A contract shop rebuilds worn shafts, dies and pump parts by melting metal powder onto them with a laser. It needs a six-axis arm with a powder deposition head. The shop runs its machines itself and pays for their repairs. Wear parts must change quickly, a crash should cost a small part, and a replaced motor must be set up again on site without a measuring machine.

The arm stands beside a build table 700 mm high, whose centre is 900 mm from the arm's vertical axis. Metal dust and splashes are in the air. The operator must watch the melt pool during work.

The cell supplies the control cabinet (400 V three-phase), laser, powder feeder, 4 bar cooling water and argon. One power cable and one data cable run to the arm. The laser fibre ends in a QBH plug; its core is 0.6 mm, with a half-angle of 0.1 rad at 1,070 nm. Powder arrives in four lines. The tool face follows ISO 9409-1-31.5-4-M5.

The maker builds industrial machinery in series. It has its own machining, fabrication, painting and assembly, and the usual foundries, forges, moulders, extruders, gear cutters and electronics firms as suppliers.

| Target | Value |
|---|---|
| Yearly volume | 2,000 |
| Factory cost, arm and head | €20,000 |
| Payload at the nozzle, head included | 10 kg |
| Reach, vertical axis to wrist centre | at least 1,300 mm |
| Axis speeds, base to flange | 220, 210, 270, 380, 310, 490 °/s |
| Turn about the vertical axis | at least ±150° |
| Wrist bend | at least ±100° |
| Repeatability at the nozzle | ±0.1 mm |
| Laser spot | 1.0 to 1.5 mm |
| Total mass | at most 250 kg |
| Floor contact | within Ø520 mm |
| Sealing | IP54 |
| Cover glass change | at most 5 min, no realignment |

# The design

**What the nozzle asks of the arm**

1. **Load cases.** The worst case is the arm stretched level with 10 kg at the nozzle tip. The tip lies 174 mm ahead of the wrist centre and 230 mm below it, so its lever is √(174² + 230²) = 288 mm. I estimate 25 kg for the link, 19 for the elbow, 10 for forearm and wrist, and 5 for the hand. The shoulder then holds 9.81 × (25×0.31 + 19×0.61 + 10×1.0 + 5×1.34 + 10×1.58) ≈ 510 Nm.

2. **An arm, not a portal.** A portal would be stiffer, but its legs must straddle a table 900 mm away, far outside the Ø520 mm floor circle. A jointed arm stands on one foot.

3. **Lengths.** Shoulder offset 150, link 610 and forearm 680 give 1,440 mm of reach. A 226 mm riser puts the shoulder 676 mm above the floor. With the link upright and the forearm dipping 31°, the tip is 723 mm up and 917 mm out. The table centre therefore lies close to an easy middle pose.

**Torque with a free way for cables**

4. **Offset motors on A1 to A3.** A motor on the axis is simpler, but on A1 and A2 it blocks the cables' way. A 35:1 reducer alone would also give A2 only 0.8 × 6.4 × 35 = 179 Nm. An 88/24 spur stage moves the motor aside and raises the ratio to 128. A1 and A2 share reducer, gear and pinion; their sleeves have a 39 mm bore, or 30 mm inside the end grommets. A3's cables go round outside, but its 36.5:1 reducer alone would give only 93 Nm, so a 72/24 stage brings the ratio to 110.

5. **Wrist motors at the wrist.** Shafts from the elbow would have to span most of the 680 mm forearm. The two 150 W motors weigh 1.4 kg together and add only about 16 Nm at the shoulder. Strain wave reducers of 50:1 would give 19 Nm alone, less than A5 or A6 needs, so belts add the rest.

| Axis | Ratio | Static need, Nm | Rated / peak, Nm | Motor rpm at full speed |
|---|---|---|---|---|
| A1 | 128 | none | 493 / 1,478 | 4,710 |
| A2 | 128 | 510 | 657 / 1,950 | 4,490 |
| A3 | 110 | 180 | 265 / 660 | 4,930 |
| A4 | 82 | 33 | 76 / 216 | 5,180 |
| A5 | 112 | 33 | 39 / 98 | 5,790 |
| A6 | 71 | 23 | 27 / 82 | 5,830 |

About A4 and A5 the payload makes 98 N × 0.288 m = 28 Nm, and the hand up to 5 Nm more. About A3 it makes 98 × 0.97 = 95 Nm, and I estimate 85 Nm for elbow, forearm and hand.

A1 must accelerate about 75 kg m², estimated. Its peak torque reaches 220°/s in roughly 0.2 s.

**Light where it swings, heavy where it stands**

6. **Castings.** Large moving housings are A356 aluminium; iron is 2.6 times as dense and would load every axis below it. The base stands still, so it is ductile iron, which is over twice as stiff. A link milled from solid would start as a block of 0.82 × 0.25 × 0.19 m, or 105 kg, for a piece under 25 kg. The cost aim rules that out and sand casting wins.

7. **Link on one side.** A fork needs a second bearing and two bores in line. The reducers' main bearings take the tilting of a single-sided link, though their rating for it is to be confirmed, and the elbow brings the forearm back into the plane of A1. Ten M10 on a 52 mm radius hold the link. A2's peak asks 1,950 / 0.052 = 37.5 kN of friction; at 27 kN preload and 0.15 they would give 40 kN. That margin is thin. The screws are therefore class 12.9, tightened to 38 kN over a 5 mm ring of hardened steel that spares the aluminium: 10 × 38 × 0.15 = 57 kN.

8. **Forearm.** The tube is about Ø120 at its root with walls near 7 mm. The payload's 98 N × 0.78 m on 65 cm³ makes 1.2 MPa, so stiffness and casting decide the wall.

9. **Riser.** Two S235 rings and a rolled shell are welded. Taking 2,500 Nm of overturning, six anchors on a 138 mm radius see at most 2 × 2,500 / (6 × 0.138) = 6 kN each.

**Stops that cost little after a crash**

10. **A1.** Dog and stop finger are each 18 mm wide and meet about 9° short of half a turn. With ±170° of travel, only about 1° would remain for rubber between them. The finger is therefore a lever that rocks against two buffers below. A hard crash bends this laser-cut lever, which is replaced; whether that can be done with the arm standing is to be tested. A2 and A3 have rubber or polyurethane stops; A4 to A6 are limited in software.

11. **Zeroing.** Encoders on the outputs would add cost on every axis. Resolvers sit on the motors instead, and gauge cartridges find V notches on A1 to A5. A6 has two marks.

**A head that is opened often**

12. **Optics.** Lenses of 100 and 200 mm double the 0.6 mm core to a 1.2 mm spot. With the nozzle in the middle of its ±4 mm slide, the focus lies about 14 mm below the tip. The powder meets the beam at 10 mm, so the nozzle is set at the lower end of its slide. Where the inner cone's 3.5 mm hole begins, 8 mm above the tip, the beam is then 1.2 + 2 × 18 × 0.05 = 3.0 mm wide. A dichroic mirror sends the melt pool's image to a side camera.

13. **Wear parts.** The cover glass slides out in a drawer held by one M4 screw; the centring stage stays set. The brass tip unscrews. The inner cone is copper, to carry heat away. Water cools the beam block and, separately, the nozzle round the tip's thread. Milled side bars fend off the work.

**Cables through six joints**

14. The harness passes the A1 and A2 sleeves, climbs inside the link, rounds the elbow in a steel tube and runs through the hollow A4 reducer. A3 turns 300°, and 1,062 mm of loose cable takes that as twist. The resolver board reports over one RS-485 line, so one data cable is enough for the axes. A separate earth wire and the camera's own data lead also come from the cell, which the buyer has yet to agree to. Fibre, water, argon, powder and camera lead stay in the cell's hose pack.

**How 2,000 a year are made**

- Large housings: sand-cast, all but the A4 housing and the connection box on cores, 3 mm machining stock, mostly 1° to 2° draft, flat faces for seats.
- Resolver box: die-cast. A3 stop block: investment-cast, then faced and drilled.
- Shoulder, elbow and rear covers: PC-ABS mouldings; the volume pays for the tools.
- Spur gears: hobbed 42CrMo4, induction-hardened teeth.
- Rings under the link's and the forearm's screws: turned 42CrMo4, hardened.
- Head: mostly milled or turned 6061, anodised; brass nozzle parts turned.
- Brackets, strips and lids: laser-cut sheet.
- Bought: motors, reducers, belts, mitre gears, bearings, seals, optics, camera, sockets.

**Putting it together and getting back in**

1. Weld the riser, then drill and tap its top.
2. Fit the A1 reducer and stop ring to the column, add the base, and bolt it to the riser.
3. Add the A2 reducer, resolver box, both large motors and the link.
4. Build the elbow on the bench; add it, the cable guide and the forearm.
5. Thread the harness through open hatches and close the split elbow cover round the guide.
6. Add the bench-built wrist, then the covers; zero the axes.
7. Set the aligned head on two dowels.

The floor anchors lie inside the riser, so the arm must be off it when they are tightened.

**Check against the brief**

- Volume: not shown. The chosen processes suit it; machining and assembly hours have to be set against the maker's capacity.
- Cost: not costed; parts and hours must be priced before release. Castings, moulded covers, shared A1/A2 drives and motor-side resolvers serve it.
- Payload: static torque met on every axis by estimate. A5 has only 6 Nm of rated torque left and A6 only 4 Nm, so they accelerate a full load on peak torque. The link's screw friction is to be tested, and so is the forearm's: A4's peak asks 216 / 0.030 = 7.2 kN of eight M5, which in class 8.8 would give little more. They too are class 12.9 on a hardened ring, here in two halves that pass the bar cast across the tube: at 9 kN each they hold 8 × 9 × 0.15 = 10.8 kN.
- Reach: met, 1,440 mm. Table: met at its centre.
- Speeds: to be tested. The motors are rated near 3,000 rpm and run well above that; their torque curves must cover 4,490 to 5,830 rpm, or motors or ratios must change.
- A1 turn: met, ±170°.
- Wrist bend: met, ±120°; the last 8° upward need the head turned aside on A6.
- Repeatability: to be tested. Tooth play at A1 alone is 0.2 / 66 / 35 × 1,614 = 0.14 mm, or ±0.07 mm. That leaves ±0.03 mm for the reducers and all other axes, so A1's spur teeth must run with less play.
- Spot: met, 1.2 mm at the focus; no slide is left to bring the focus nearer the tip.
- Mass: met by estimate, 218 kg.
- Floor contact: met, Ø466 mm.
- IP54: missed. The Ø22 guide passes an open Ø42 hole into the link. Gear cases are sealed, a soft rubber collar round the stop lever fills its slot in the base, and the riser's foot is a closed ring, as no cable would use a notch there. But the guide's hole and the mouths of the cable sleeves let dust in. A gaiter in whose lip the guide can turn must close the hole, and boots fixed to the column and tied round the harness the sleeves' mouths. Their shapes and seats have to be worked out; their wear over full turns, and the collar's as the lever rocks, is to be tested.
- Glass change: to be tested, as is the change of tip and inner cone.
- Crash: A1's lever is a small part. The nozzle tip, though, stands 19 mm below the side bars; which piece yields first there has to be worked out, and made the cheap one.
- Motor change: gauges set A1 to A5 without a measuring machine; how closely is to be tested. On A6 an error at the Ø82 flange's mark grows 230 / 41 = 5.6 times at the tip, so A6 needs a gauge notch too.
- Melt pool: the camera is in; its picture is to be tested.
- Powder and fibre: met, four tubes for four lines and a QBH socket.
- Tool face: met for screws, pilot, pin and rim. The reducer's screws need a flange of Ø82, not the standard's Ø40, so a Ø40 step, 6 mm high, is turned on its face; that height is to be checked against the standard. Four M5 at 6 kN press on a seat from Ø20 to Ø40, whose core reaches (20² + 10²) / (4 × 20) = 6.25 mm out. It gapes only at 4 × 6 × 6.25 = 150 Nm, and a full load makes 23 Nm. The head's adapter plate overhangs this seat, which I estimate costs 0.03 mm of sag at the tip.

Other trade-offs: the guide clears the link's neck by an estimated 3 mm, and by 2 mm with a stop buffer squeezed solid. Casting and bending tolerances can use that up; they have to be summed, and the neck slimmed if they do. Beyond A3 +160° the controller must bar some A4 angles, where the wrist would meet the link.

I have yet to draw the gaiter, the boots, A6's gauge notch and A1's closer-running teeth into the model that follows. Until all are in, I can't release it.

design.py (build123d, millimetres) builds the pieces and their assembly, and ends with product, the parts list, where each made piece names the folder of its shop programs. Its other words: bodies: what moves as one, the first standing still; joins: how the copies of a body hold; joints: a tree, each at 0 in the pose drawn; couples: gears, screws, belts and cables; order: each copy with the way it comes from, and how far; show: about six seconds of the product at work; stands: false if it is held, hung or bolted down; mounted: what a wall, door or bench holds; yearly: how many are made in a year; spec: the ratings, loads, sizes and flows of such a product; drives: what moves each axis; tools: tool points with their payload; unit: two parts of one bought reducer or screw; harnesses: wires and cables with their ends, holds and runs, cut to length. Part 1 of 5:

FILE: design.py
import math
from bisect import bisect
from collections import defaultdict
from functools import cache, partial
from itertools import accumulate
from types import SimpleNamespace as Sizes

from build123d import *


# Every link is drawn with X forward, Y toward the shoulder motor and Z up.
# Outlines are corners (u, v) or (u, v, radius); turned profiles are (r, z) or (r, z, chamfer).
# Rows of a sculpted body are (along, across from, across to, high from, high to, fullness, crown).

# ---------------------------------------------------------------- axes and pose
RISER_H = 226
SHOULDER_OUT, SHOULDER_UP = 150, 450
LINK_L, ELBOW_RISE, FOREARM_L, HAND_L = 610, 20, 680, 132
HEAD_OUT, HEAD_UP = 174, 12  # wrist centre to beam, and to the camera's port
FOREARM_DIP = 31
A3_RANGE = (-137, 163)

# ---------------------------------------------------------------- screws, fits and stock
PITCH = {3: 0.5, 4: 0.7, 5: 0.8, 6: 1, 8: 1.25, 10: 1.5, 12: 1.75}
HEAD_D = {3: 5.5, 4: 7, 5: 8.5, 6: 10, 8: 13, 10: 16, 12: 18}  # ISO 4762
CLEAR = {3: 3.4, 4: 4.5, 5: 5.5, 6: 6.6, 8: 9, 10: 11, 12: 13.5}  # ISO 273, medium
SINK_D = {3: 6, 4: 8, 5: 10, 6: 11, 8: 15, 10: 18, 12: 20}
FINE = 1  # pitch of the head's barrel threads
PLAY = 0.04  # comes off each spigot
GAP = 0.3  # between the parts of a bought unit
LEAD = 0.5  # lead-in chamfer
LIGHT_PRESS = 0.01  # interference of a bearing ring
SQUEEZED = 0.8  # what is left of a seal's thickness
STOCK, DIE_STOCK = 3, 0.6  # machining allowance on sand castings, and on those from a die
DRAFT = 2
PRINT = 25  # length of core prints

# ---------------------------------------------------------------- riser
RISER = Sizes(r=217, wall=8, top=25, hole=300)
FOOT = Sizes(r=233, inner=110, t=25, edge=12, anchor_r=138, anchor_d=22, anchors=6)  # anchors inside the riser

# ---------------------------------------------------------------- base
PLATE = Sizes(side=340, r=206, t=10, pad=22, relief=12, scoop=146, bolt_r=176, bolt_spread=8.5, pin_d=16, jack_r=196)
BASE_ROWS = [(z, -a, a, -a, a, n, 0) for z, a, n in [(14, 165, 2.8), (22, 161, 2.55), (45, 150, 2.25), (75, 137, 2.08), (112, 121, 2), (147, 108, 2)]]
BASE = Sizes(top=144, ceiling=120, cable_hole=80)
DUCT = Sizes(face=-184, sweep=171, w=186, flange=230, roof=118, top=187, window_w=150, window_z=66, window_h=76)
BOX = Sizes(w=230, h=168, z=103, deep=48, wall=5, side=8, r=14, sink=17, sink_d=16, gasket=1, corner=(66, 60))
BOX_SCREWS = [(u, v) for u in (-94, 94) for v in (-66, 66)]
POWER_SOCKET, DATA_SOCKET, EARTH_GLAND, EARTH_STUD = (-45, -25), (35, -25), (95, 40), (95, -38)  # on the box's back
BASE_EARTHS = [(-45, 35), (45, 35)]  # on the flange, under the box
STOP = Sizes(x=112, d=90, top=125, hollow=92, blend=6, pad_x=164, strip_w=26, strip_t=5, screws=(35, 83))
LEVER = Sizes(x=123, t=12, w=22, shoulders=28, finger=18, top=140, pivot_z=59, pin=14, pin_l=50, head=22, head_t=4, buffer=20, buffer_h=15, collar=6)  # trailing stop of A1 in its housing
RING = Sizes(inner=114, r=149, low=146, seat=153, mid=157, teeth=24, screw_r=136, arc_r=157, arc=37, lug=168, dog=129, pin_r=129, pin=12, pin_in=16)

# ---------------------------------------------------------------- drives
CYCLO_L = Sizes(d=222, flange=36, screw_r=103, screws=12, m=8, spigot=182, depth=40, nose=186, out=50, carrier=160, out_r=52, out_m=10, input=46, wheel=88, motor=144, hole=48, ratio=35)
CYCLO_S = Sizes(d=172, flange=18, screw_r=79, screws=12, m=6, spigot=140, depth=14, nose=144, out=30, carrier=120, out_r=38, out_m=8, input=23, wheel=72, motor=72, hole=45, ratio=36.5)
CARRIER_SCREWS, CARRIER_PILOT, CARRIER_THREAD, SPIGOT_H = 10, 4, 20, 3
INPUT = Sizes(d=84, bore=52, screw_r=36, screws=6, thread=12)
GEAR = Sizes(module=1.5, pinion=24, face=18, start=34, backlash=0.1, hub=92)  # start: from the motor's face to the teeth
PINION = Sizes(hub=31, web=42, end=53, recess=24)
SLEEVE = Sizes(d=45, bore=39, end=-138, seat=24, press=0.05, flange=54, flange_t=3)
GEAR_BEARING, SLEEVE_SEAL = (60, 78, 10), (45, 62, 8)
GEAR_ROOM, GEAR_WALL = 113, 135  # from the reducer's seat to the inside and outside of the end wall
FLOAT = 0.5  # behind the outer ring of a bearing whose shaft a reducer locates
WAVE_L = Sizes(d=136, flange=10, screw_r=63, screws=16, m=5, body=115, depth=32.5, out=22, out_d=92, out_r=30, out_screws=8, out_m=5, input=39.5, ratio=50,
               bore=36, shaft=44, end=54, end_r=22.5, end_m=4)  # size 32; its maker turns and drills both flanges to order
WAVE_S = Sizes(d=115, flange=9, screw_r=51, screws=12, m=4, body=90, depth=27.5, out=21, out_d=76, out_r=28.5, out_screws=12, out_m=4, input=33.5, ratio=50,
               bore=29, shaft=35, end=42, end_r=17.75, end_m=3)
WAVE = Sizes(end_screws=6, pilot=3, thread=12)
MOTOR_A2 = Sizes(side=104, long=188, flange=14, corner=50, spigot=95, screw_r=57.5, m=8, shaft=19, shoulder=25, reach=40, key=6, end=6)
MOTOR_A1 = Sizes(**vars(MOTOR_A2) | dict(long=172))
MOTOR_A3 = Sizes(side=80, long=140, flange=10, corner=39, spigot=70, screw_r=45, m=6, shaft=19, shoulder=25, reach=40, key=6, end=6)
MOTOR_A4 = Sizes(side=60, long=110, flange=8, corner=37, spigot=50, screw_r=35, m=4, shaft=14, shoulder=17, reach=25, key=5, end=5)
MOTOR_W = Sizes(side=40, long=96, flange=6, corner=25.5, spigot=30, screw_r=22, m=3, shaft=8, shoulder=10, reach=25, key=3, end=3)
SHOULDER_H = 4  # from a motor's face to the shoulder on its shaft
KEYWAY = {3: 1.4, 4: 1.8, 5: 2.3, 6: 2.8}  # depth in the hub, DIN 6885
END_WASHERS = {3: (3.2, 12, 1), 5: (5.5, 18, 2), 6: (6.6, 22, 2)}
BELT = Sizes(pitch=3, back=0.8, land=0.38, tooth=1.1, groove=1.3, web=25.75)  # HTD 3M; web: from the motor's face to the end washer
BELT_A4 = Sizes(small=44, large=72, teeth=106, wide=15, face=16.5, cup=5.5)  # cup: how far the teeth reach over the reducer's input
BELT_A5 = Sizes(small=25, large=56, teeth=137, wide=8, face=9.5, cup=0, spigot=5)  # spigot: how far the large pulley enters the reducer's input
BELT_A6 = Sizes(small=28, large=40, teeth=130, wide=8, face=9.5)
MITRE = Sizes(module=1.5, teeth=20, face=7, back=28, hub=24, bore=12, set_screw=23, key=4, key_l=12, key_z=20.5, keyseat=2.5)
CLAMP_SIZES, GLAND_SIZES, GLAND_HOLE, GLAND_THREAD, THICK_WASHER = (15, 17), (16, 12, 12, 12), {12: 4, 16: 9.5}, 5, (4.3, 12, 1.6)
GAUGE = Sizes(m=8, thread=8, collar=12, pin=3, long=30, short=14, gap=1, notch=1.5)  # long, short: from a zeroing cartridge's seat to the tip of its pin
BEARING_6001, BEARING_6003, BEARING_6801 = (12, 28, 8), (17, 35, 10), (12, 21, 5)

# ---------------------------------------------------------------- column
A1_SEAT, A2_SEAT = 190, 24
TABLE = Sizes(r=150, low=168, top=260, lug_x=40, lug_y=166, lug_z=218)
DRUM = Sizes(r=119, mouth=-12, end=148)
NECK_ROWS = [(214, -70, 146, -10, 140, (2.1, 5), 8), (238, -55, 146, -10, 133, (2.5, 5), 22), (264, -33, 153, -10, 130, (3.4, 5), 42), (300, 5, 179, -10, 135, (5, 5), 80),
             (340, 30, 212, -10, 141, (6.4, 5), 112), (390, 52, 246, -10, 143, (6.4, 5), 146), (440, 54, 250, -9, 141, (5, 5), 150)]
SPINE_ROWS = [(240, -5, 84, -6, 124, 8, 40), (300, 32, 128, -6, 140, 8, 80), (360, 68, 170, -6, 153, 8, 119), (420, 94, 200, -6, 159, 8, 147), (490, 98, 202, -6, 159, 8, 150)]
OIL_PLUGS = [(65, 134, 109), (66, 138, 66), (44, 139, -82)]  # from the shoulder axis: forward, out and up
BROW_ROWS = [(10, 114, 20, 96), (60, 114.5, 68, 61), (110, 114.5, 116, 26), (124, 112.5, 124, 20), (135, 105.5, 125, 18), (141, 96, 126, 14)]  # the drum swells toward its filling plug: out, radius, and the crest's centre and radius
BROW_ROOM, BROW_TURN = [(56, 100, 50, 56), (108, 100, 114, 18), (122, 98, 124, 11)], 59
RIB = Sizes(top=(169, 310), nose=(183, 279), left=-73, knee=14, end=68, runs_out=(148, 275))  # forward stop of the link
PILLAR = Sizes(x=7, w=26, low=300, top=414, near=30, far=67)  # rear stop of the link
RDC = Sizes(x=-22, y=113, z=313, lean=17, w=74, h=88, deep=50, wall=4, floor=6, lid=2, gasket=1, corner=13, board_z=21, gland_z=27)
RDC_FEET, RDC_POSTS, RDC_CORNERS = [(0, -22), (0, 12)], [(u, v) for u in (-25, 25) for v in (-28, 28)], [(u, v) for u in (-32.5, 32.5) for v in (-39.5, 39.5)]
BOARD = Sizes(w=58, h=68, t=1.6, r=5)

# ---------------------------------------------------------------- link; across runs away from the column
# The front is nearly upright; the back tapers to a neck that leaves the cable guide room for the whole stroke of the A3 buffers
LINK_ROWS = [(z, near, far, -back, front, n, crown) for z, near, far, back, front, n, crown in [
    (-115, 20, 58, 14, 14, 2.2, 38), (-107, 8, 96, 43, 43, 2.3, 38), (-88, 0, 131, 74, 74, 2.4, 38), (-60, 0, 161, 98, 98, 2.5, 39), (-25, 0, 184, 112, 112, 2.6, 42),
    (15, 0, 198, 110, 114, (2.7, 2.5), 50), (60, 0, 205, 90, 101, (3.1, 2.4), 92), (110, 34, 206, 70, 87, (3.8, 2.2), 130), (170, 76, 209, 62, 80, (4.3, 2.9), 146),
    (250, 78, 209, 53, 76, (4.5, 4), 144), (330, 76, 204, 41, 74, (4.7, 4), 142), (410, 76, 198, 28, 74, (5, 3.6), 141), (465, 76, 190, 9, 74, (5.4, 2.6), 141),
    (498, 76, 183, 6, 73, (5.6, 2.1), 139), (520, 76, 182, 15, 72, (6, 2), 135), (545, 74, 182, 54, 79, (5.8, 2.2), 128), (575, 70, 181, 78, 88, (4.2, 2.6), 120), (610, 64, 172, 84, 91, (3.2, 2.8), 116)]]
LINK_RIDGE = [(0, 5), (-97, 181, 140), (-97, LINK_L + 10)]  # where the two facets of the inner face meet
LINK = Sizes(wall=9, facet=16, low_r=117, low_face=30, top_r=93, top_face=91, top_crown=189, top_round=44, hub_wall=18)
LINK_RING = Sizes(inner=42, r=60, t=5)  # under the screws of A2
LUG = Sizes(y=-50, z=135, back=4, front=31, outline=[(-66, 94), (-36, 104), (-35, 146, 14), (-100, 150)])
EAR = Sizes(t=8, outline=[(-68, 115, 1.5), (-33, 115, 14), (-33, 143, 14), (-85, 146, 1.5)])  # rubber pad of the forward stop
LOW_HATCH = Sizes(z=0, y=154, lean=-28, opening=64, d=176, dome=142, high=26, up=0, screw_r=81, screws=range(0, 360, 60))
TOP_HATCH = Sizes(z=LINK_L, y=159, lean=24, opening=46, d=128, dome=98, high=16, up=-5, screw_r=57.5, screws=(35, 145, 215, 325), hole=42)
COVER = Sizes(wall=3, lean=25, edge=12)

# ---------------------------------------------------------------- elbow housing, about the forearm's axis
A3_SEAT = -62
A3_STOP = Sizes(r=79.5, w=14, t=11, grip=5, dog=20, high=24, turn=120, buffer=16, beyond=13.5)  # a dog on the reducer's screws runs in a groove of the link
ARM_ROWS = [(-172, 20, 158, -66, 38, 3.4, 70), (-166, -6, 176, -84, 62, 3.9, 50), (-148, -32, 186, -95, 73, 4.3, 36), (-90, -64, 182, -106, 73, 4.5, 32), (-10, -70, 172, -108, 73, 4.5, 32),
            (25, -71, 158, -100, 72, 4, 30), (68, -75, 123, -78, 71, 4, 22), (107, -77, 122, -72, 70, 4, 20)]
ARM = Sizes(wall=7, front=104, rim=14, drum_r=96, seam=123, seam_turn=40, grip=4, roof=73.5, roof_fall=17, lip=1.5, heart=(-82, 95, -17), reach=100)  # the rear cover stands about reach from its heart
PADS = Sizes(at=(-100, 72), top=80, w=20, long=104, holes=(-42, 0, 42))
REAR_SCREWS = [(-58, 66), (-6, 66), (48, 63), (95, 40), (104, 2), (104, -38), (96, -74), (35, -96), (-14, -96), (-58, -91), (-111, -45), (-110, 15)]  # along the seam, and up
GUIDE = Sizes(d=22, bore=19, bends=(33, 58), r=123, turn=29.5, slant=15, seat=25, knee=95, apex=(-5, -230, -3), hatch=-176, tail=22)  # its leg passes the stay at r from the elbow's axis, and slants away from it
STAY = Sizes(t=2, web=-17, toe=6, low=15, high=42, wide=9, middle=4, half=7, clip=37, clip_l=12, rib_x=90, rib_w=13, rib_top=75, screws=(56, 68))  # from the tube: outward, upward and along it
NOSE_ROWS = [(101, -77, 123, -72, 70, 4, 20), (111, -76.5, 119.5, -71.5, 69.6, 3.8, 19), (128, -73, 106, -70, 69, 3, 10), (144, -69, 80, -69, 68.5, 2.25, 2), (158, -68, 68, -68, 68, 2, 0)]
NOSE_SCREWS = [(70, 55), (103, 38), (110, 11), (110, -17), (101, -44), (59, -60), (-50, -57), (-69, -22), (-71, 14)]
NOSE_PINS = [(-30, -60), (48, 59)]
A4_SEAT = 155
A4_PLATE = Sizes(w=62, h=94, t=8, travel=3, screws=[(u, v) for u in (-22, 2) for v in (-39, 39)])

# ---------------------------------------------------------------- forearm and wrist
TUBE = Sizes(end=473, end_r=66, root_wall=12, root_hole=44, throat=36, flange=455, screw_r=54, spread=12, scoop_r=38, scoop_at=81)
ROOT_RING = Sizes(inner=23.5, r=35, t=3, gap=4)  # under the screws of A4; gap: from the middle to each half, so that it passes the bar
WRIST_ROWS = [(-212, -66, 66, -66, 66, 2, 0), (-190, -64, 70, -65, 65, 2.2, 2), (-160, -57, 76, -62, 62, 2.8, 7), (-135, -50, 76, -58, 58, 3.4, 10), (-121, -45, 75, -54, 54, 4, 12), (-112, -34, 72, -43, 43, 3.6, 16), (-106, -8, 68, -20, 20, 3, 28)]
SIDE = Sizes(front_r=65, rear_r=57, rear_x=-138, inner=62, bevel=6, floor=71, face=82, gasket=1, top=100, taper=15, rim=12, inset=6)
A5_SEAT, A6_SEAT = 39, 99
WRIST_RIB = [(-116, 24, 22, 46), (-52, 37, 3, 38)]  # along, crest, half height at the crest and at the cheek
WRIST_PLATE = Sizes(x=-143, y=64, t=7, w=65, h=87, r=19.5, motor_z=22, screws=[(u, v) for u in (-27, 27) for v in (-12, 12)])
A6_BELT_Y = 90
SWIVEL = Sizes(r=63, ball=56, front=108, relief=133, step=4, flat=55, tab=80, cap_y=-44, cap_d=86, cap_r=38.5, room=68, bearing_x=40)
FLANGE = Sizes(d=82, face=40, step=6, screw_r=15.75, pilot=20, pin=5)  # ISO 9409-1-31.5-4-M5

# ---------------------------------------------------------------- deposition head, about the beam
BLOCK = Sizes(back=-33, front=27, half=29, top=24, low=-48, ear=43, ear_t=8, bore=24, thread=32, port=30, water=(20, -35))
HEAD_SCREWS, HEAD_PINS = [(-24, 19), (24, 19)], [(-36, -HEAD_UP), (36, -HEAD_UP)]  # with the yoke plate's inner pair the screws run through to the adapter
YOKE = Sizes(half=51, top=-22, arch=-46, low=-57, t=8, arm_top=-25, arm_back=-14, inner=[(-24, -28), (24, -28)], outer=[(u, v) for u in (-44, 44) for v in (-30, -51)], water_y=35)
WATER_SCREWS = [(11, -34), (11, -44)]  # draw each yoke arm onto its O-ring
BAR = Sizes(out=80, half=14, top=-28, shoulder=-55, knee=-208, tip=-223, toe=42, skin=1.5, screws=range(-59, -204, -36), hang=[(x, z) for x in (-8, 3) for z in (-35, -50)])
CAMERA = Sizes(y=76, port_d=48, port_t=14, port_r=19.5, nose=24, half=18, bore=16, thread=20, lead_x=-14, lead_z=14)
COLLIMATOR = Sizes(d=50, top=111, thread=24, fibre_end=34, back_focus=97)
COLLIMATOR.lens_z = COLLIMATOR.top + COLLIMATOR.fibre_end - COLLIMATOR.back_focus
LENS = Sizes(d=25, edge=3, ring=27, ring_t=3, clear=22)
FOCUS = Sizes(d=44, belly=50, step=-62, low=-84, lens_z=-58, skirt=35, end=-102, slit=15)
SPACER = Sizes(d=37, flange=44, thread=30, collar_z=-97)
SLIDE = Sizes(d=31, travel=4, pin_z=-76, waist=27)  # the spacer slides and turns in the focus barrel, to set the focus and square the stage
STAGE = Sizes(x=26, y=27, top=-123, low=-153, plate=3, bore=16, drawer_z=-138, drawer_w=32, drawer_h=8, drawer_back=-16, screw_z=-149.5)
NECK = Sizes(d=31, flange=36, shift=0.5, top=STAGE.low + 7, step=-176, slim=29, bore=14, gas_z=-185, seal=24)  # flange and seal
NECK_SCREWS = [(u, v) for u in (-14, 14) for v in (-23, 23)]
WINDOW = Sizes(d=22, t=2, groove=1.1)  # an O-ring on the glass and one in a groove under the drawer, both tight at their rims
NOZZLE = Sizes(top=-194, thread=24, low=-228, tip=-242, tip_thread=20, feed_r=21, feed_z=-198.5, feed_lean=28, feed_d=6, feed_l=44, feed_in=7)
CONE = Sizes(top=NOZZLE.top - 6, throat=9, deep=24, waist=5.5, waist_deep=34, mouth=3.5)
JACKET = Sizes(r=14.5, w=3, deep=4.5, ring=24, ring_t=4, ports=(207, 243), port_r=23.5, port_z=-204.5)  # water runs once round the thread of the tip


# ================================================================ drawing aids
AXES = {"+X": (1, 0, 0), "-X": (-1, 0, 0), "+Y": (0, 1, 0), "-Y": (0, -1, 0), "+Z": (0, 0, 1), "-Z": (0, 0, -1)}
MIDDLE = [(0, 0)]


def facing(way, x=0, y=0, z=0):
    return Plane((x, y, z), x_dir=AXES["+Y" if "X" in way else "+X"], z_dir=AXES[way])


def shifted(plane, u=0, v=0, w=0, turn=0):
    return Plane(plane.location * Pos(u, v, w) * Rot(0, 0, turn))


def flipped(plane, w=0):
    return Plane(plane.offset(w).origin, x_dir=plane.x_dir, z_dir=-plane.z_dir)


def within(outer, inner):
    return Plane(outer.location * inner.location)


def polar(r, angle):
    return r * math.cos(math.radians(angle)), r * math.sin(math.radians(angle))


def circle(r, count, start=0):
    return [polar(r, start + 360 * k / count) for k in range(count)]


def oblong(w, h, r=0, u=0, v=0):
    return [(u + a * w / 2, v + b * h / 2, r) for a, b in ((-1, -1), (1, -1), (1, 1), (-1, 1))]


def capsule(u0, r0, u1, r1):
    """Corners of the outline round two circles on the u axis, u0 < u1."""
    lean = math.asin((r1 - r0) / (u1 - u0))
    low, high = r0 * math.tan(math.pi / 4 - lean / 2), r1 * math.tan(math.pi / 4 + lean / 2)
    return [(u0 - r0, -low, r0), (u1 + r1, -high, r1), (u1 + r1, high, r1), (u0 - r0, low, r0)]


def corner_arcs(corners):
    """Each corner as (start, middle, end, centre); a sharp one has no centre."""
    arcs = []
    for before, here, after in zip(corners[-1:] + corners[:-1], corners, corners[1:] + corners[:1]):
        p, r = Vector(here[:2]), here[2] if len(here) > 2 else 0
        if not r:
            arcs.append((p, p, p, None))
            continue
        a, b = (Vector(before[:2]) - p).normalized(), (Vector(after[:2]) - p).normalized()
        half, inward = math.acos(a.dot(b)) / 2, (a + b).normalized()
        centre = p + inward * (r / math.sin(half))
        arcs.append((p + a * (r / math.tan(half)), centre - inward * r, p + b * (r / math.tan(half)), centre))
    return arcs


def sketch(plane, corners):
    arcs = corner_arcs(corners)
    with BuildSketch(plane) as drawn:
        with BuildLine():
            for (start, middle, end, centre), following in zip(arcs, arcs[1:] + arcs[:1]):
                if centre is not None:
                    ThreePointArc(start, middle, end)
                if (following[0] - end).length > 1e-6:
                    Line(end, following[0])
        make_face()
    return drawn.sketch


def prism(plane, corners, height, taper=0, mode=Mode.ADD):
    extrude(sketch(plane, corners), amount=height, dir=plane.z_dir, taper=taper, mode=mode)


def pad(plane, w, h, r, height, u=0, v=0, draft=DRAFT, mode=Mode.ADD):
    """A drafted block that stands on the plane; w and h hold at its top."""
    grow = height * math.tan(math.radians(draft))
    loft([sketch(plane, oblong(w + 2 * grow, h + 2 * grow, r and r + grow, u, v)), sketch(plane.offset(height), oblong(w, h, r, u, v))], ruled=True, mode=mode)


def revolved(profile, plane=Plane.XY, arc=360, mode=Mode.ADD):
    revolve(sketch(Plane(plane.origin, x_dir=plane.x_dir, z_dir=-plane.y_dir), profile), Axis(plane.origin, plane.z_dir), arc, mode=mode)


def disc(d, low, high, plane=Plane.XY, at=MIDDLE, hole=0, mode=Mode.ADD):
    with BuildSketch(plane.offset(low)) as drawn:
        with Locations(*at):
            Circle(d / 2)
            if hole:
                Circle(hole / 2, mode=Mode.SUBTRACT)
    extrude(drawn.sketch, amount=high - low, dir=plane.z_dir, mode=mode)


def hexagon(across, low, high, mode=Mode.ADD):
    prism(Plane.XY.offset(low), circle(across / math.sqrt(3), 6), high - low, mode=mode)


def boss(plane, d, height, mode=Mode.ADD):
    """A cast boss whose top lies on the plane."""
    revolved([(0, 0), (d / 2, 0), (d / 2 + height * math.tan(math.radians(DRAFT)), -height), (0, -height)], plane, mode=mode)


def chamfered(profile):
    points = []
    for before, here, after in zip(profile[-1:] + profile[:-1], profile, profile[1:] + profile[:1]):
        p = Vector(here[:2])
        points += [p + (Vector(q[:2]) - p).normalized() * here[2] for q in (before, after)] if len(here) > 2 else [p]
    return [(p.X, p.Y) for p in points]


def section(x, y0, y1, z0, z1, above, below, crown, mid, slope):
    """The outline across X: widest at height mid, highest at crown; both halves lean in from mid by the draft."""
    edges = []
    for high, power in ((z1 - mid, above), (z0 - mid, below)):
        lean, fine = slope * abs(high), []
        for k in range(401):
            c, rise = math.cos(k * math.pi / 400), abs(math.sin(k * math.pi / 400)) ** (2 / power) if 0 < k < 400 else 0
            half = y1 - crown if c > 0 else crown - y0
            fine.append((crown + (half - lean * rise) * math.copysign(abs(c) ** (2 / power), c), mid + high * rise))
        run = [0, *accumulate(math.dist(a, b) for a, b in zip(fine, fine[1:]))]
        spots = [(bisect(run, s := run[-1] * k / 12) - 1, s) for k in range(1, 12)]
        between = [[a + (b - a) * (s - run[i]) / (run[i + 1] - run[i]) for a, b in zip(fine[i], fine[i + 1])] for i, s in spots]
        ways = [Vector(0, -lean, way * high).normalized() * (run[-1] / 12) for way in (1, -1)]
        edges.append(Edge.make_spline([Vector(x, *p) for p in (fine[0], *between, fine[-1])], ways, parameters=list(range(13)), scale=False))
    return Wire(edges)


def even(rows):
    """Rows at even steps, on curves that pass through the given ones and never overshoot them."""
    steps = [math.hypot(b[0] - a[0], max(abs(v - u) for u, v in zip(a[1:5], b[1:5]))) for a, b in zip(rows, rows[1:])]
    rates = [[(v - u) / h for u, v in zip(a, b)] for a, b, h in zip(rows, rows[1:], steps)]
    slopes = [rates[0], *([2 * p * q / (p + q) if p * q > 0 else 0 for p, q in zip(a, b)] for a, b in zip(rates, rates[1:])), rates[-1]]
    out, count = [], min(max(round(sum(steps) / 18), 9), 36)
    for i in range(count):
        s, k = i * sum(steps) / (count - 1), 0
        while k < len(steps) - 1 and s > steps[k]:
            s, k = s - steps[k], k + 1
        t, h = s / steps[k], steps[k]
        out.append([(1 + 2 * t) * (1 - t) ** 2 * a + t * (1 - t) ** 2 * h * p + t * t * (3 - 2 * t) * b + t * t * (t - 1) * h * q for a, b, p, q in zip(rows[k], rows[k + 1], slopes[k], slopes[k + 1])])
    return out


def sculpted(rows, wall=0, mid=0, draft=DRAFT, at=Plane.XY):
    """A smooth solid lofted along X through the rows; with a wall, the room inside it."""
    rows = [(*r[:5], *(r[5] if isinstance(r[5], tuple) else (r[5], r[5])), r[6]) for r in rows]
    near = [(rows[max(k - 1, 0)], rows[min(k + 1, len(rows) - 1)]) for k in range(len(rows))]
    rows = [(r[0], *(r[i] + wall * math.hypot(1, (b[i] - a[i]) / (b[0] - a[0])) * (1 if i % 2 else -1) for i in range(1, 5)), *r[5:]) for r, (a, b) in zip(rows, near)]
    return Solid.make_loft([at * section(*r, mid, math.tan(math.radians(draft))) for r in even(rows)])


def gear_teeth(teeth, low, high):
    """Involute teeth of 20 degrees, the first on +x."""
    pitch = GEAR.module * teeth / 2
    base, root, tip = pitch * math.cos(math.radians(20)), pitch - 1.25 * GEAR.module, pitch + GEAR.module
    involute = lambda r: math.tan(math.acos(base / r)) - math.acos(base / r)
    half = lambda r: math.degrees((math.pi * GEAR.module / 2 - GEAR.backlash) / (2 * pitch) + involute(pitch) - involute(max(r, base)))
    flank = [max(root, base), pitch, tip + 0.2]
    with BuildSketch() as gap:
        with BuildLine():
            sides = [[polar(r, way * (180 / teeth - half(r))) for r in (root, *flank)] for way in (-1, 1)]
            for side in sides:
                ThreePointArc(*side[1:])
                if root < base:
                    Line(*side[:2])
            Line(sides[0][0], sides[1][0])
            Line(sides[0][3], sides[1][3])
        make_face()
    with BuildSketch(Plane.XY.offset(low)) as gaps:
        with PolarLocations(0, teeth, 180 / teeth):
            add(gap.sketch)
    extrude(gaps.sketch, amount=high - low, dir=(0, 0, 1), mode=Mode.SUBTRACT)


# ================================================================ machined features
# Each cuts the piece that is being built and enters its sizes in FEATURES, for the machinist.
FEATURES = []


def point_of(d):
    return d / 2 / math.tan(math.radians(70))


def sunk(plane, at, profile):
    with BuildPart() as hole:
        revolved(profile)
    with Locations(*[shifted(plane, u, v) for u, v in at]):
        add(hole.part, mode=Mode.SUBTRACT)


def turned(profile):
    FEATURES.append(Sizes(kind="turned", profile=chamfered(profile)))
    revolved(chamfered(profile))


def blank(plane, corners, thick):
    """A piece cut all round from plate or bar; the plane is its top."""
    FEATURES.append(Sizes(kind="blank", plane=plane, corners=corners, depth=thick))
    prism(plane.offset(-thick), corners, thick)


def face_off(plane):
    FEATURES.append(Sizes(kind="face", plane=plane))
    prism(plane, oblong(2000, 2000), 500, mode=Mode.SUBTRACT)


def bore(plane, d, depth, at=MIDDLE, cored=0, above=0, fit=False):
    """A milled round, cut from so far above the plane; a fit is H7 and has a lead-in."""
    FEATURES.append(Sizes(kind="bore", plane=plane, d=d, depth=depth, at=at, cored=cored, above=above, fit=fit))
    mouth = [(d / 2, -LEAD), (d / 2 + LEAD, 0), (0, 0)] if fit else [(d / 2, above), (0, above)]
    sunk(plane, at, [(0, -depth), (d / 2, -depth), *mouth])


def back_face(plane, d, depth, hole):
    """The far side of a wall, faced through its hole."""
    FEATURES.append(Sizes(kind="back", plane=plane, d=d, depth=depth, hole=hole, wide=STOCK + 2))
    disc(d, -depth - STOCK - 2, -depth, plane, mode=Mode.SUBTRACT)


def pocket(plane, w, h, r, depth, u=0, v=0, above=0):
    FEATURES.append(Sizes(kind="pocket", plane=plane, w=w, h=h, r=r, depth=depth, at=[(u, v)], above=above))
    prism(plane.offset(-depth), oblong(w, h, r, u, v), depth + above, mode=Mode.SUBTRACT)


def groove(plane, r, w, depth, start=0, sweep=360):
    """A ring, or an arc with round ends, about the plane's origin."""
    FEATURES.append(Sizes(kind="groove", plane=plane, r=r, w=w, depth=depth, start=start, sweep=sweep))
    revolved(oblong(w, depth, 0, r, -depth / 2), shifted(plane, turn=start), sweep, Mode.SUBTRACT)
    if sweep < 360:
        disc(w, -depth, 0, plane, [polar(r, start), polar(r, start + sweep)], mode=Mode.SUBTRACT)


def notch(plane, long=5, depth=GAUGE.notch):
    """A V of 90 degrees that runs along the plane's u axis."""
    FEATURES.append(Sizes(kind="notch", plane=plane, long=long, depth=depth))
    loft([sketch(plane.offset(half - depth), oblong(long + 2 * half, 2 * half, half)) for half in (0.1, depth + 0.2)], ruled=True, mode=Mode.SUBTRACT)


def lead_in(plane, w, h, r):
    """Chamfers the mouth of a pocket."""
    FEATURES.append(Sizes(kind="lead_in", plane=plane, w=w, h=h, r=r))
    loft([sketch(plane.offset(grow - LEAD), oblong(w + 2 * grow, h + 2 * grow, r + grow)) for grow in (-LEAD, LEAD)], ruled=True, mode=Mode.SUBTRACT)


def drill(plane, at, d, depth, above=0, flat=False, ream=False):
    FEATURES.append(Sizes(kind="ream" if ream else "drill", plane=plane, at=at, d=d, depth=depth, above=above, flat=flat))
    floor = [(0, -depth - 1 - point_of(d - 0.2)), (d / 2 - 0.1, -depth - 1), (d / 2 - 0.1, -depth)] if ream and not flat else [(0, -depth - (0 if flat else point_of(d)))]
    sunk(plane, at, [*floor, (d / 2, -depth), (d / 2, above), (0, above)])


def screw_holes(plane, at, m, through, sink=0):
    """Clearance holes for screws whose heads bear on the plane, counterbored from so far above it."""
    if sink:
        drill(plane, at, SINK_D[m], 0, above=sink, flat=True)
    drill(plane, at, CLEAR[m], through + 1)


def tap(plane, at, m, depth, pitch=None):
    pitch = pitch or PITCH[m]
    core, under = round(m - pitch, 1), depth + 2.5 * pitch
    FEATURES.append(Sizes(kind="tap", plane=plane, at=at, d=m, depth=depth, pitch=pitch, core=core, under=under, above=0))
    sunk(plane, at, [(0, -under - (point_of(core) if m <= 16 else 0)), (core / 2, -under), (core / 2, -depth), (m / 2, -depth), (m / 2, 0), (0, 0)])


# ================================================================ frames and shared patterns
BASE_AT = Plane((0, 0, RISER_H), x_dir=(0, -1, 0), z_dir=(0, 0, 1)).location
LINK_AT = BASE_AT * Pos(SHOULDER_OUT, 0, SHOULDER_UP)
ARM_AT = LINK_AT * Pos(0, 0, LINK_L) * Rot(0, FOREARM_DIP, 0) * Pos(0, 0, ELBOW_RISE)
WRIST_AT = ARM_AT * Pos(FOREARM_L, 0, 0)
HAND_AT = WRIST_AT * Rot(0, -FOREARM_DIP, 0)
HEAD_AT = HAND_AT * Pos(HEAD_OUT, 0, HEAD_UP)

# A reducer's seat: z points to its output and, on A1 to A4, x to its motor.
SEAT_1 = Plane((0, 0, A1_SEAT), x_dir=(-1, 0, 0), z_dir=(0, 0, -1))
SEAT_2 = Plane((SHOULDER_OUT, A2_SEAT, SHOULDER_UP), x_dir=(0, 0, 1), z_dir=(0, -1, 0))
SEAT_3 = Plane((0, A3_SEAT, -ELBOW_RISE), x_dir=(-1, 0, 0), z_dir=(0, -1, 0))
SEAT_4, SEAT_5, SEAT_6 = facing("+X", A4_SEAT), facing("-Y", y=A5_SEAT), facing("+X", A6_SEAT)
ALONG_X = facing("+X")


def gear_centres(unit):
    return GEAR.module * (unit.wheel + GEAR.pinion) / 2


def pitch_r(teeth):
    return teeth * BELT.pitch / (2 * math.pi)


def belt_centres(belt):
    free = BELT.pitch * (belt.teeth - (belt.small + belt.large) / 2)
    return (free + math.sqrt(free ** 2 - 8 * (pitch_r(belt.large) - pitch_r(belt.small)) ** 2)) / 4


def wrist_motor(belt, side):
    """Where a wrist motor's shaft lies, forward and up from the wrist centre."""
    return -math.sqrt(belt_centres(belt) ** 2 - WRIST_PLATE.motor_z ** 2), side * WRIST_PLATE.motor_z


def hatch_plane(hatch):
    return Plane((0, -hatch.y, hatch.z), x_dir=(1, 0, 0), z_dir=(0, *polar(1, 180 - hatch.lean)))


def cover_seat(hatch):
    return shifted(hatch_plane(hatch), v=hatch.up)


def cover_screws(hatch):
    return [polar(hatch.screw_r, angle) for angle in hatch.screws]


BASE_BOLTS = [polar(PLATE.bolt_r, corner + way * PLATE.bolt_spread) for corner in (45, 135, 225, 315) for way in (-1, 1)]
ANCHORS = circle(FOOT.anchor_r, FOOT.anchors, 30)
BASE_PINS = circle(PLATE.bolt_r, 2, 135)
BOX_FACE = Plane((DUCT.face, 0, BOX.z), x_dir=(0, -1, 0), z_dir=(-1, 0, 0))
RING_SCREWS = circle(RING.screw_r, 6, 30)
RING_PINS = circle(RING.pin_r, 2)  # they take the blow on the dog
RDC_SEAT = Plane((RDC.x, RDC.y, RDC.z), x_dir=(-1, 0, 0), z_dir=(0, *polar(1, RDC.lean)))
A2_PLUGS = [facing("+Y", SHOULDER_OUT + x, y, SHOULDER_UP + z) for x, y, z in OIL_PLUGS]
A1_PLUGS = [facing("+Z", -40, -108, TABLE.top - 5), facing("+Z", -19, -58, A1_SEAT + GEAR_WALL - 3)]  # grease goes in at one and out at the other
LINK_SEATS = [(CYCLO_L, facing("+Y", y=A2_SEAT - CYCLO_L.out)), (CYCLO_S, facing("+Y", 0, A3_SEAT - CYCLO_S.out, LINK_L))]
LINK_BUFFER, LINK_EAR = facing("-X", -LUG.back, LUG.y, LUG.z), facing("+X", LUG.front)
STRIP_FACE, LEVER_FLOOR = facing("+X", STOP.pad_x), facing("+Z", LEVER.x, 0, STOP.top - LEVER.buffer_h - 2)
LEVER_PIVOT = shifted(STRIP_FACE, 0, LEVER.pivot_z, -LEVER.head_t - 0.2)
LEVER_BUFFERS = circle((LEVER.shoulders + LEVER.buffer) / 2 - 0.3, 2, 90)
STOP_SEAT = shifted(SEAT_3, w=CYCLO_S.flange, turn=A3_STOP.turn)
STOP_SCREWS = circle(CYCLO_S.screw_r, CYCLO_S.screws, -45)[:4]
STOP_FLOOR = LINK_SEATS[1][1].offset(CYCLO_S.out - CYCLO_S.flange - A3_STOP.high - 1)
STOP_ENDS = [limit + 90 - A3_STOP.turn + way * A3_STOP.beyond for limit, way in zip(A3_RANGE, (-1, 1))]
SEAM = Plane((*polar(ARM.seam, 90 + ARM.seam_turn), 0), x_dir=(*polar(-1, ARM.seam_turn), 0), z_dir=(*polar(1, 90 + ARM.seam_turn), 0))
SEAM_SCREWS = [(-u, v) for u, v in REAR_SCREWS]
STAY_FACE = shifted(shifted(facing("-Y", 0, A3_SEAT - CYCLO_S.flange, -ELBOW_RISE), turn=GUIDE.turn), GUIDE.r)
STAY_LEG = Plane(Rot(0, GUIDE.slant, 0))
GUIDE_LEG = within(STAY_FACE, STAY_LEG)
GUIDE_SEAT = GUIDE_LEG.offset(-GUIDE.seat)
GUIDE_TAIL = Plane((0, GUIDE.hatch, -ELBOW_RISE), z_dir=Vector(0, GUIDE.hatch, -ELBOW_RISE) - Vector(GUIDE.apex))  # it crosses the elbow's axis in the cover
GUIDE_MOUTH = GUIDE_TAIL.offset(GUIDE.tail)
GUIDE_CORNERS = [GUIDE_MOUTH.origin, Vector(GUIDE.apex), GUIDE_LEG.offset(GUIDE.knee).origin, GUIDE_SEAT.origin]
A3_PLUG = facing("-Z", 0, A3_SEAT + 23, -ELBOW_RISE - ARM.drum_r)  # fills or drains as the arm is turned
STAY_SCREWS = [tuple(STAY_FACE.to_local_coords(Vector(STAY.rib_x, 0, z)))[:2] for z in STAY.screws]
STAY_BACK = within(STAY_LEG, facing("-X", STAY.web - STAY.t, STAY.middle, STAY.clip))
STAY_HEEL = Vector((STAY.web + STAY.t) / math.cos(math.radians(GUIDE.slant)) + 2 * STAY.t * math.tan(math.radians(GUIDE.slant)), 0, 2 * STAY.t)  # centre of its bend
PAD_END = facing("+Y", PADS.at[1], PADS.long / 2 + 1, PADS.top - 9)  # a scoop leads up to it
A4_MOTOR_Y = belt_centres(BELT_A4)
A4_HOLDER, A5_HOLDER = facing("+Z", 122, 0, 66), Plane(Rot(0, -FOREARM_DIP, 0) * facing("+X", SIDE.front_r - 4, 60).location)  # plugged threads for the holders of a hose pack
WRIST_SCREWS = [polar(TUBE.screw_r, corner + way * TUBE.spread) for corner in (45, 135, 225, 315) for way in (-1, 0, 1)]
WRIST_BACK = TUBE.end - FOREARM_L
SKIRT = A5_SEAT - WAVE_S.out + WAVE.pilot + SWIVEL.step + 1.5
SIDE_FACE = facing("+Y", y=SIDE.face)
COVER_Y = SIDE.face + SQUEEZED * SIDE.gasket
SIDE_SCREWS = [(u, way * v) for way in (-1, 1) for u, v in [
    *(polar(SIDE.front_r - SIDE.inset, angle) for angle in (24, 72)),
    *((u, SIDE.front_r - SIDE.inset - (SIDE.front_r - SIDE.rear_r) * u / SIDE.rear_x) for u in (-32, -72, -112)),
    *((SIDE.rear_x + u, v) for u, v in (polar(SIDE.rear_r - SIDE.inset, angle) for angle in (107, 160)))]]
CAP_FACE = facing("-Y", y=SWIVEL.cap_y)
KEEPERS = circle(18.5, 2, 90)  # two washers keep the cross shaft's bearing in its cap

# Seats of the zeroing cartridges. A gauge presses the sprung pin onto the next link, where it drops into a notch at A1 0, A2 -90, A3 90, A4 0 and A5 0
A1_GAUGE = facing("+Z", -160, 0, RING.mid - 1)
A2_GAUGE = facing("-Y", -124, -43.5)
A3_NOTCH = facing("+X", A3_STOP.r + A3_STOP.w / 2, 0, A3_STOP.high - 5.5)  # on the dog
A3_GAUGE = Plane(Pos(0, 0, LINK_L - SEAT_3.origin.Z) * STOP_SEAT.location * A3_NOTCH.location).offset(GAUGE.short + GAUGE.gap)
A4_GAUGE = facing("+X", A4_SEAT + GAUGE.gap + GAUGE.long, 0, -74)
A5_NOTCH = Plane(Rot(0, 36, 0) * facing("+X", SIDE.front_r - 1.5, 34).location)
A5_GAUGE = A5_NOTCH.offset(GAUGE.short + 2.5)

# Seats of the cable clamps and tie mounts: the cable runs along x, on the +y side of the screw
CLAMP_BASE = Plane((-92, -17, 76), x_dir=(-1, 0, 0), z_dir=(0, 0, -1))
CLAMP_TOWER = Plane((-14, 68, 376), x_dir=(0, -1, 0), z_dir=(0, 0, 1))
CLAMP_DRUM = Plane((82, 188, 404), x_dir=(-1, 0, 0), z_dir=(0, 1, 0))
CLAMP_LINK = shifted(hatch_plane(LOW_HATCH), 16, 52, -84, turn=90)
EARTH_LINK = shifted(CLAMP_LINK, v=42)
CLAMP_ARM = Plane((-20, -6, 30), x_dir=(-1, 0, 0), z_dir=(0, 1, 0))
BRIDGE = shifted(facing("+X", 410), turn=180 / WAVE_L.out_screws)  # cast across the forearm for a cable tie


# ================================================================ riser
def make_riser_foot():
    with BuildPart() as foot:
        revolved([(FOOT.inner, 0), (FOOT.r, 0), (FOOT.r, FOOT.t, FOOT.edge), (FOOT.inner, FOOT.t)])
        disc(FOOT.anchor_d, 0, FOOT.t, at=ANCHORS, mode=Mode.SUBTRACT)
    return foot.part


def make_riser_shell():
    with BuildPart() as shell:
        disc(2 * RISER.r, 0, RISER_H - RISER.top - FOOT.t, hole=2 * (RISER.r - RISER.wall))
    return shell.part


def make_riser_top():
    with BuildPart() as top:
        disc(2 * RISER.r, -RISER.top, 0, hole=RISER.hole)
        tap(Plane.XY, BASE_BOLTS, 12, RISER.top + 4)
        drill(Plane.XY, BASE_PINS, PLATE.pin_d, PLATE.pin_d, flat=True, ream=True)
    return top.part


# ================================================================ base
@cache
def base_outside():
    floor = Plane.XY.offset(-STOCK)
    with BuildPart() as plate:
        pad(floor, PLATE.side, PLATE.side, 0, PLATE.pad + STOCK)
        revolved([(0, -STOCK), (PLATE.r + 1, -STOCK), (PLATE.r, PLATE.pad, 4), (0, PLATE.pad)], mode=Mode.INTERSECT)
    with BuildPart() as cast:
        add(sculpted(BASE_ROWS, draft=0, at=Plane.ZX))
        boss(shifted(facing("+Z", STOP.x, 0, STOP.top), turn=180), STOP.d, STOP.top - BASE_ROWS[0][0] - 1)  # stop housing
        fillet([edge for edge in cast.edges() if edge.center().X > STOP.x and PLATE.pad < edge.center().Z < STOP.top - 1], STOP.blend)
        for corner in (45, 135, 225, 315):
            prism(Plane((*polar(90, corner + 90), 0), x_dir=(*polar(1, corner), 0), z_dir=(*polar(1, corner - 90), 0)),
                  [(PLATE.scoop + 4, PLATE.pad - 1, 8), (260, PLATE.pad - 1), (260, 90), (PLATE.scoop - 4, 90)], 180, mode=Mode.SUBTRACT)
        add(plate.part)
        pad(Plane.XY.offset(DUCT.roof - 8), 26, 22, 3, 17.5, A1_GAUGE.origin.X - 3)  # carries the notch of A1
        half, crest = STOP.strip_w / 2 + 1, STOP.screws[1] + STOP.strip_w / 2 + 1
        prism(Plane(STRIP_FACE.offset(STOCK + 1).location * Rot(-1, 0, 0)), [(-half - 2, 2), (half + 2, 2), (half, crest, half), (-half, crest, half)], -30)  # seat of the strip
        with BuildPart():
            pad(floor, 100, DUCT.w - 5, 8, DUCT.top + STOCK - 6, DUCT.face + 56, draft=1)
            pad(floor, 14, DUCT.flange, 0, DUCT.top + STOCK, DUCT.face + 5, draft=1)
            revolved([(0, DUCT.roof), (DUCT.sweep, DUCT.roof, 5), (DUCT.sweep + 2, DUCT.top + 1), (0, DUCT.top + 1)], mode=Mode.SUBTRACT)
    return cast.part


@cache
def base_room():
    with BuildPart() as room:
        revolved([(0, -STOCK - PRINT), (146, -STOCK - PRINT), (149, -STOCK), (147, 22), (126, 75), (109, BASE.ceiling - STOCK, 10), (BASE.cable_hole / 2 - STOCK, BASE.ceiling - STOCK),
                  (BASE.cable_hole / 2 - STOCK - 2, BASE.top + PRINT), (0, BASE.top + PRINT)])
        for corner in (45, 135, 225, 315):  # the wall keeps its thickness behind the scoops
            beyond(Plane((*polar(PLATE.scoop - 10, corner), 0), z_dir=(*polar(1, corner), 0)))
        prism(facing("-X", -80, 0, DUCT.window_z), oblong(DUCT.window_w, DUCT.window_h, 16), -DUCT.face - 80 + PRINT)
        pad(Plane.XY.offset(10), 50, 64, 16, STOP.hollow - 10, LEVER.x + LEVER.t / 2 + 3 - 25)  # hollow of the stop housing
        boss(CLAMP_BASE, 18, 50, Mode.SUBTRACT)
    return room.part


def make_base():
    top, foot, zero = facing("+Z", z=BASE.top), facing("-Z"), A1_GAUGE.offset(-GAUGE.long - GAUGE.gap)
    with BuildPart() as base:
        add(base_outside())
        add(base_room(), mode=Mode.SUBTRACT)
        face_off(foot)
        for turn in (-90, 0, 90):  # relieved between the corner pads
            pocket(shifted(foot, turn=turn), 40, 170, 11, PLATE.relief, PLATE.side / 2 + 6)
        screw_holes(foot, BASE_BOLTS, 12, PLATE.t)
        drill(foot, [(x, -y) for x, y in BASE_PINS], PLATE.pin_d + PLAY, PLATE.pad + 1, ream=True)
        tap(foot, circle(PLATE.jack_r, 2, -131), 8, PLATE.pad + 3)  # jacking threads
        bore(top, 2 * RING.inner, 0, cored=BASE.cable_hole - 10, above=STOCK + 1)
        bore(top, CYCLO_L.carrier, CARRIER_PILOT, cored=BASE.cable_hole - 10, fit=True)
        bore(top, BASE.cable_hole, BASE.top - BASE.ceiling + STOCK + 1, cored=BASE.cable_hole - 10)
        back_face(top, 2 * CYCLO_L.out_r + 20, BASE.top - BASE.ceiling, BASE.cable_hole)
        screw_holes(top, circle(CYCLO_L.out_r, CARRIER_SCREWS), CYCLO_L.out_m, BASE.top - BASE.ceiling)
        drill(facing("+Z", z=PLATE.t), BASE_BOLTS, SINK_D[12], 0, above=PLATE.pad - PLATE.t + 1, flat=True)
        pocket(LEVER_FLOOR, LEVER.buffer + 2, LEVER.shoulders + 2 * LEVER.buffer, 10.5, 0, above=BASE.top - LEVER_FLOOR.origin.Z)
        pocket(LEVER_FLOOR, LEVER.t + 1.5, LEVER.w + 14, 6.5, LEVER_FLOOR.origin.Z - STOP.hollow + 1)
        tap(LEVER_FLOOR, LEVER_BUFFERS, 6, 9.5)
        pocket(zero, 28, 40, 8.5, 0, 4, above=STOCK)
        notch(zero)
        pocket(STRIP_FACE, STOP.strip_w + 24, 90, 7, 0, v=PLATE.pad + 45.5, above=8)
        tap(STRIP_FACE, [(0, z) for z in STOP.screws], 8, 13)
        drill(LEVER_PIVOT, MIDDLE, LEVER.head + 1, 0, above=LEVER.head_t + 1, flat=True)
        drill(LEVER_PIVOT, MIDDLE, LEVER.pin, 30)
        pocket(BOX_FACE, BOX.w + 24, DUCT.top + 30, 11, 0, v=DUCT.top / 2 - BOX.z, above=8)
        tap(BOX_FACE, BOX_SCREWS, 6, 10)
        tap(BOX_FACE, BASE_EARTHS, 5, 10.5)
        tap(CLAMP_BASE, MIDDLE, 5, 10)
    return base.part


def make_stop_strip():
    """Keeps the stop lever's pin in its hole."""
    half, foot = STOP.strip_w / 2, PLATE.pad + 1
    with BuildPart() as strip:
        blank(Plane.XY.offset(STOP.strip_t), [(-half, foot, 2), (half, foot, 2), (half, STOP.screws[1] + half, half), (-half, STOP.screws[1] + half, half)], STOP.strip_t)
        screw_holes(Plane.XY.offset(STOP.strip_t), [(0, z) for z in STOP.screws], 8, STOP.strip_t)
    return strip.part


def make_stop_lever():  # the ring's dog meets its finger and rocks it against a buffer
    top, low, high = Plane.XY.offset(LEVER.t), LEVER_FLOOR.origin.Z + 2, STOP.top - 2
    side = [(LEVER.w / 2, LEVER.pivot_z - 14, 8), (LEVER.w / 2, low, 1), (LEVER.shoulders / 2, low + 2, 1), (LEVER.shoulders / 2, high - 1, 1), (LEVER.finger / 2, high + 2, 2), (LEVER.finger / 2, LEVER.top, 3)]
    with BuildPart() as lever:
        blank(top, side + [(-u, v, r) for u, v, r in side[::-1]], LEVER.t)
        drill(top, [(0, LEVER.pivot_z)], LEVER.pin, LEVER.t + 1)
    return lever.part


def make_lever_collar():
    """Soft rubber that keeps dust out of the lever's slot and gives way when the lever rocks."""
    with BuildPart() as collar:
        blank(Plane.XY.offset(LEVER.collar), oblong(LEVER.t + 1.5, LEVER.w + 14, 6.5), LEVER.collar)
        prism(Plane.XY, oblong(LEVER.t, LEVER.w), LEVER.collar, mode=Mode.SUBTRACT)
    return collar.part


@cache
def connection_box_outside():
    with BuildPart() as cast:
        pad(Plane.XY.offset(-STOCK), BOX.w - 4, BOX.h - 4, BOX.r, BOX.deep + 2 * STOCK)
    return cast.part


@cache
def connection_box_room():
    with BuildPart() as room:
        for w, h in ((BOX.w - 4 - 2 * BOX.side, BOX.h - BOX.corner[1]), (BOX.w - BOX.corner[0], BOX.h - 4 - 2 * BOX.side)):
            pad(Plane.XY.offset(-STOCK), w, h, 8, BOX.deep - BOX.wall + STOCK)
    return room.part


def on_box(spot):
    return -spot[0], spot[1]


BOX_VENT = facing("-Y", -72, 2 - BOX.h / 2, 17)


def make_connection_box():
    back = Plane.XY.offset(BOX.deep)
    with BuildPart() as box:
        add(connection_box_outside())
        add(connection_box_room(), mode=Mode.SUBTRACT)
        face_off(facing("-Z"))
        screw_holes(facing("-Z"), BOX_SCREWS, 6, BOX.deep - BOX.sink)
        drill(back.offset(-BOX.sink), BOX_SCREWS, BOX.sink_d, 0, above=BOX.sink + STOCK, flat=True)
        face_off(back)
        drill(BOX_VENT, MIDDLE, 14, 0, above=2, flat=True)
        tap(BOX_VENT, MIDDLE, 8, 10, 1)
        pocket(back, 66, 36, 4.5, BOX.wall + 1, *on_box(POWER_SOCKET))  # cut-out of a size 10B bulkhead housing
        tap(back, [p[:2] for p in oblong(83, 32, 0, *on_box(POWER_SOCKET))], 4, BOX.wall + 2)
        tap(back, [on_box(DATA_SOCKET), on_box(EARTH_GLAND)], 16, BOX.wall + 3, 1.5)
        tap(back, [on_box(EARTH_STUD)], 8, BOX.wall + 3)
    return box.part


def box_mouth():
    w, h, u, v = BOX.w / 2 - BOX.side, BOX.h / 2 - BOX.side, (BOX.w - BOX.corner[0]) / 2 + 2, (BOX.h - BOX.corner[1]) / 2 + 2
    return [(a * x, b * y, r) for a, b in ((1, 1), (-1, 1), (-1, -1), (1, -1)) for x, y, r in [(w, v, 10), (u, v, 1), (u, h, 10)][::a * b]]


def make_box_gasket():
    top = Plane.XY.offset(BOX.gasket)
    with BuildPart() as gasket:
        blank(top, oblong(BOX.w - 1, BOX.h - 1, BOX.r + 1.5), BOX.gasket)
        prism(Plane.XY, box_mouth(), BOX.gasket, mode=Mode.SUBTRACT)
        screw_holes(top, BOX_SCREWS, 6, BOX.gasket)
    return gasket.part

@cache
def stop_ring_outside():
    high = TABLE.low + STOCK - RING.mid
    with BuildPart() as cast:
        revolved([(RING.inner + 1, RING.low), (RING.r - 2, RING.low, 3), (RING.r - 1, RING.mid), (RING.r - 9, RING.mid), (RING.r - 10, RING.mid + high), (RING.inner + 1, RING.mid + high), (RING.inner, RING.mid)])
        with BuildPart(mode=Mode.PRIVATE) as tooth:
            pad(Plane.XY.offset(RING.mid), 16, 20, 3, high, RING.r - 10.5)
        with PolarLocations(0, RING.teeth):
            add(tooth.part)
        revolved([(RING.r - 12, RING.mid), (RING.arc_r, RING.mid), (RING.arc_r - 0.5, RING.mid + 8), (RING.r - 12, RING.mid + 8)], shifted(Plane.XY, turn=-RING.arc), 2 * RING.arc)
        for way in (-1, 1):  # the rear lug carries the zeroing cartridge
            pad(facing("-Z", z=RING.mid), 44, 24, 4, RING.mid - RING.low - 0.3, way * (RING.lug - 22))
        pad(facing("-Z", z=RING.low + 2), 22, 18, 3, RING.low + 2 - RING.dog, -RING.pin_r)  # dog
    return cast.part


def make_stop_ring():
    with BuildPart() as ring:
        add(stop_ring_outside())
        face_off(facing("+Z", z=TABLE.low))
        screw_holes(facing("+Z", z=TABLE.low), RING_SCREWS, 6, TABLE.low - RING.seat)
        drill(facing("-Z", z=RING.seat), RING_SCREWS, SINK_D[6], 0, above=8, flat=True)
        drill(facing("+Z", z=TABLE.low), RING_PINS, RING.pin + PLAY, RING.pin_in, ream=True)
        gauge_seat(A1_GAUGE, 2, 12)
    return ring.part


# ================================================================ the three main gear trains
def motor_face(seat, unit):
    return flipped(shifted(seat, gear_centres(unit)), -unit.motor)


def reducer_seat(seat, unit, mouth):
    bore(seat, unit.d + 2, 0, cored=unit.spigot - 2 * STOCK, above=mouth + STOCK + 1)
    bore(seat, unit.spigot, 16, cored=unit.spigot - 2 * STOCK, fit=True)
    tap(seat, circle(unit.screw_r, unit.screws, 15), unit.m, 2 * unit.m + 2)


def motor_seat(seat, unit, motor):
    face = motor_face(seat, unit)
    pocket(face, motor.side + 8, motor.side + 8, 11, 0, above=STOCK + 1)
    bore(face, motor.spigot, SPIGOT_H + 2 * SQUEEZED, fit=True)  # an O-ring of 2 lies under the spigot
    bore(face.offset(-4), 42, GEAR.start - 4)
    tap(face, circle(motor.screw_r, 4, 45), motor.m, 2 * motor.m + 1)
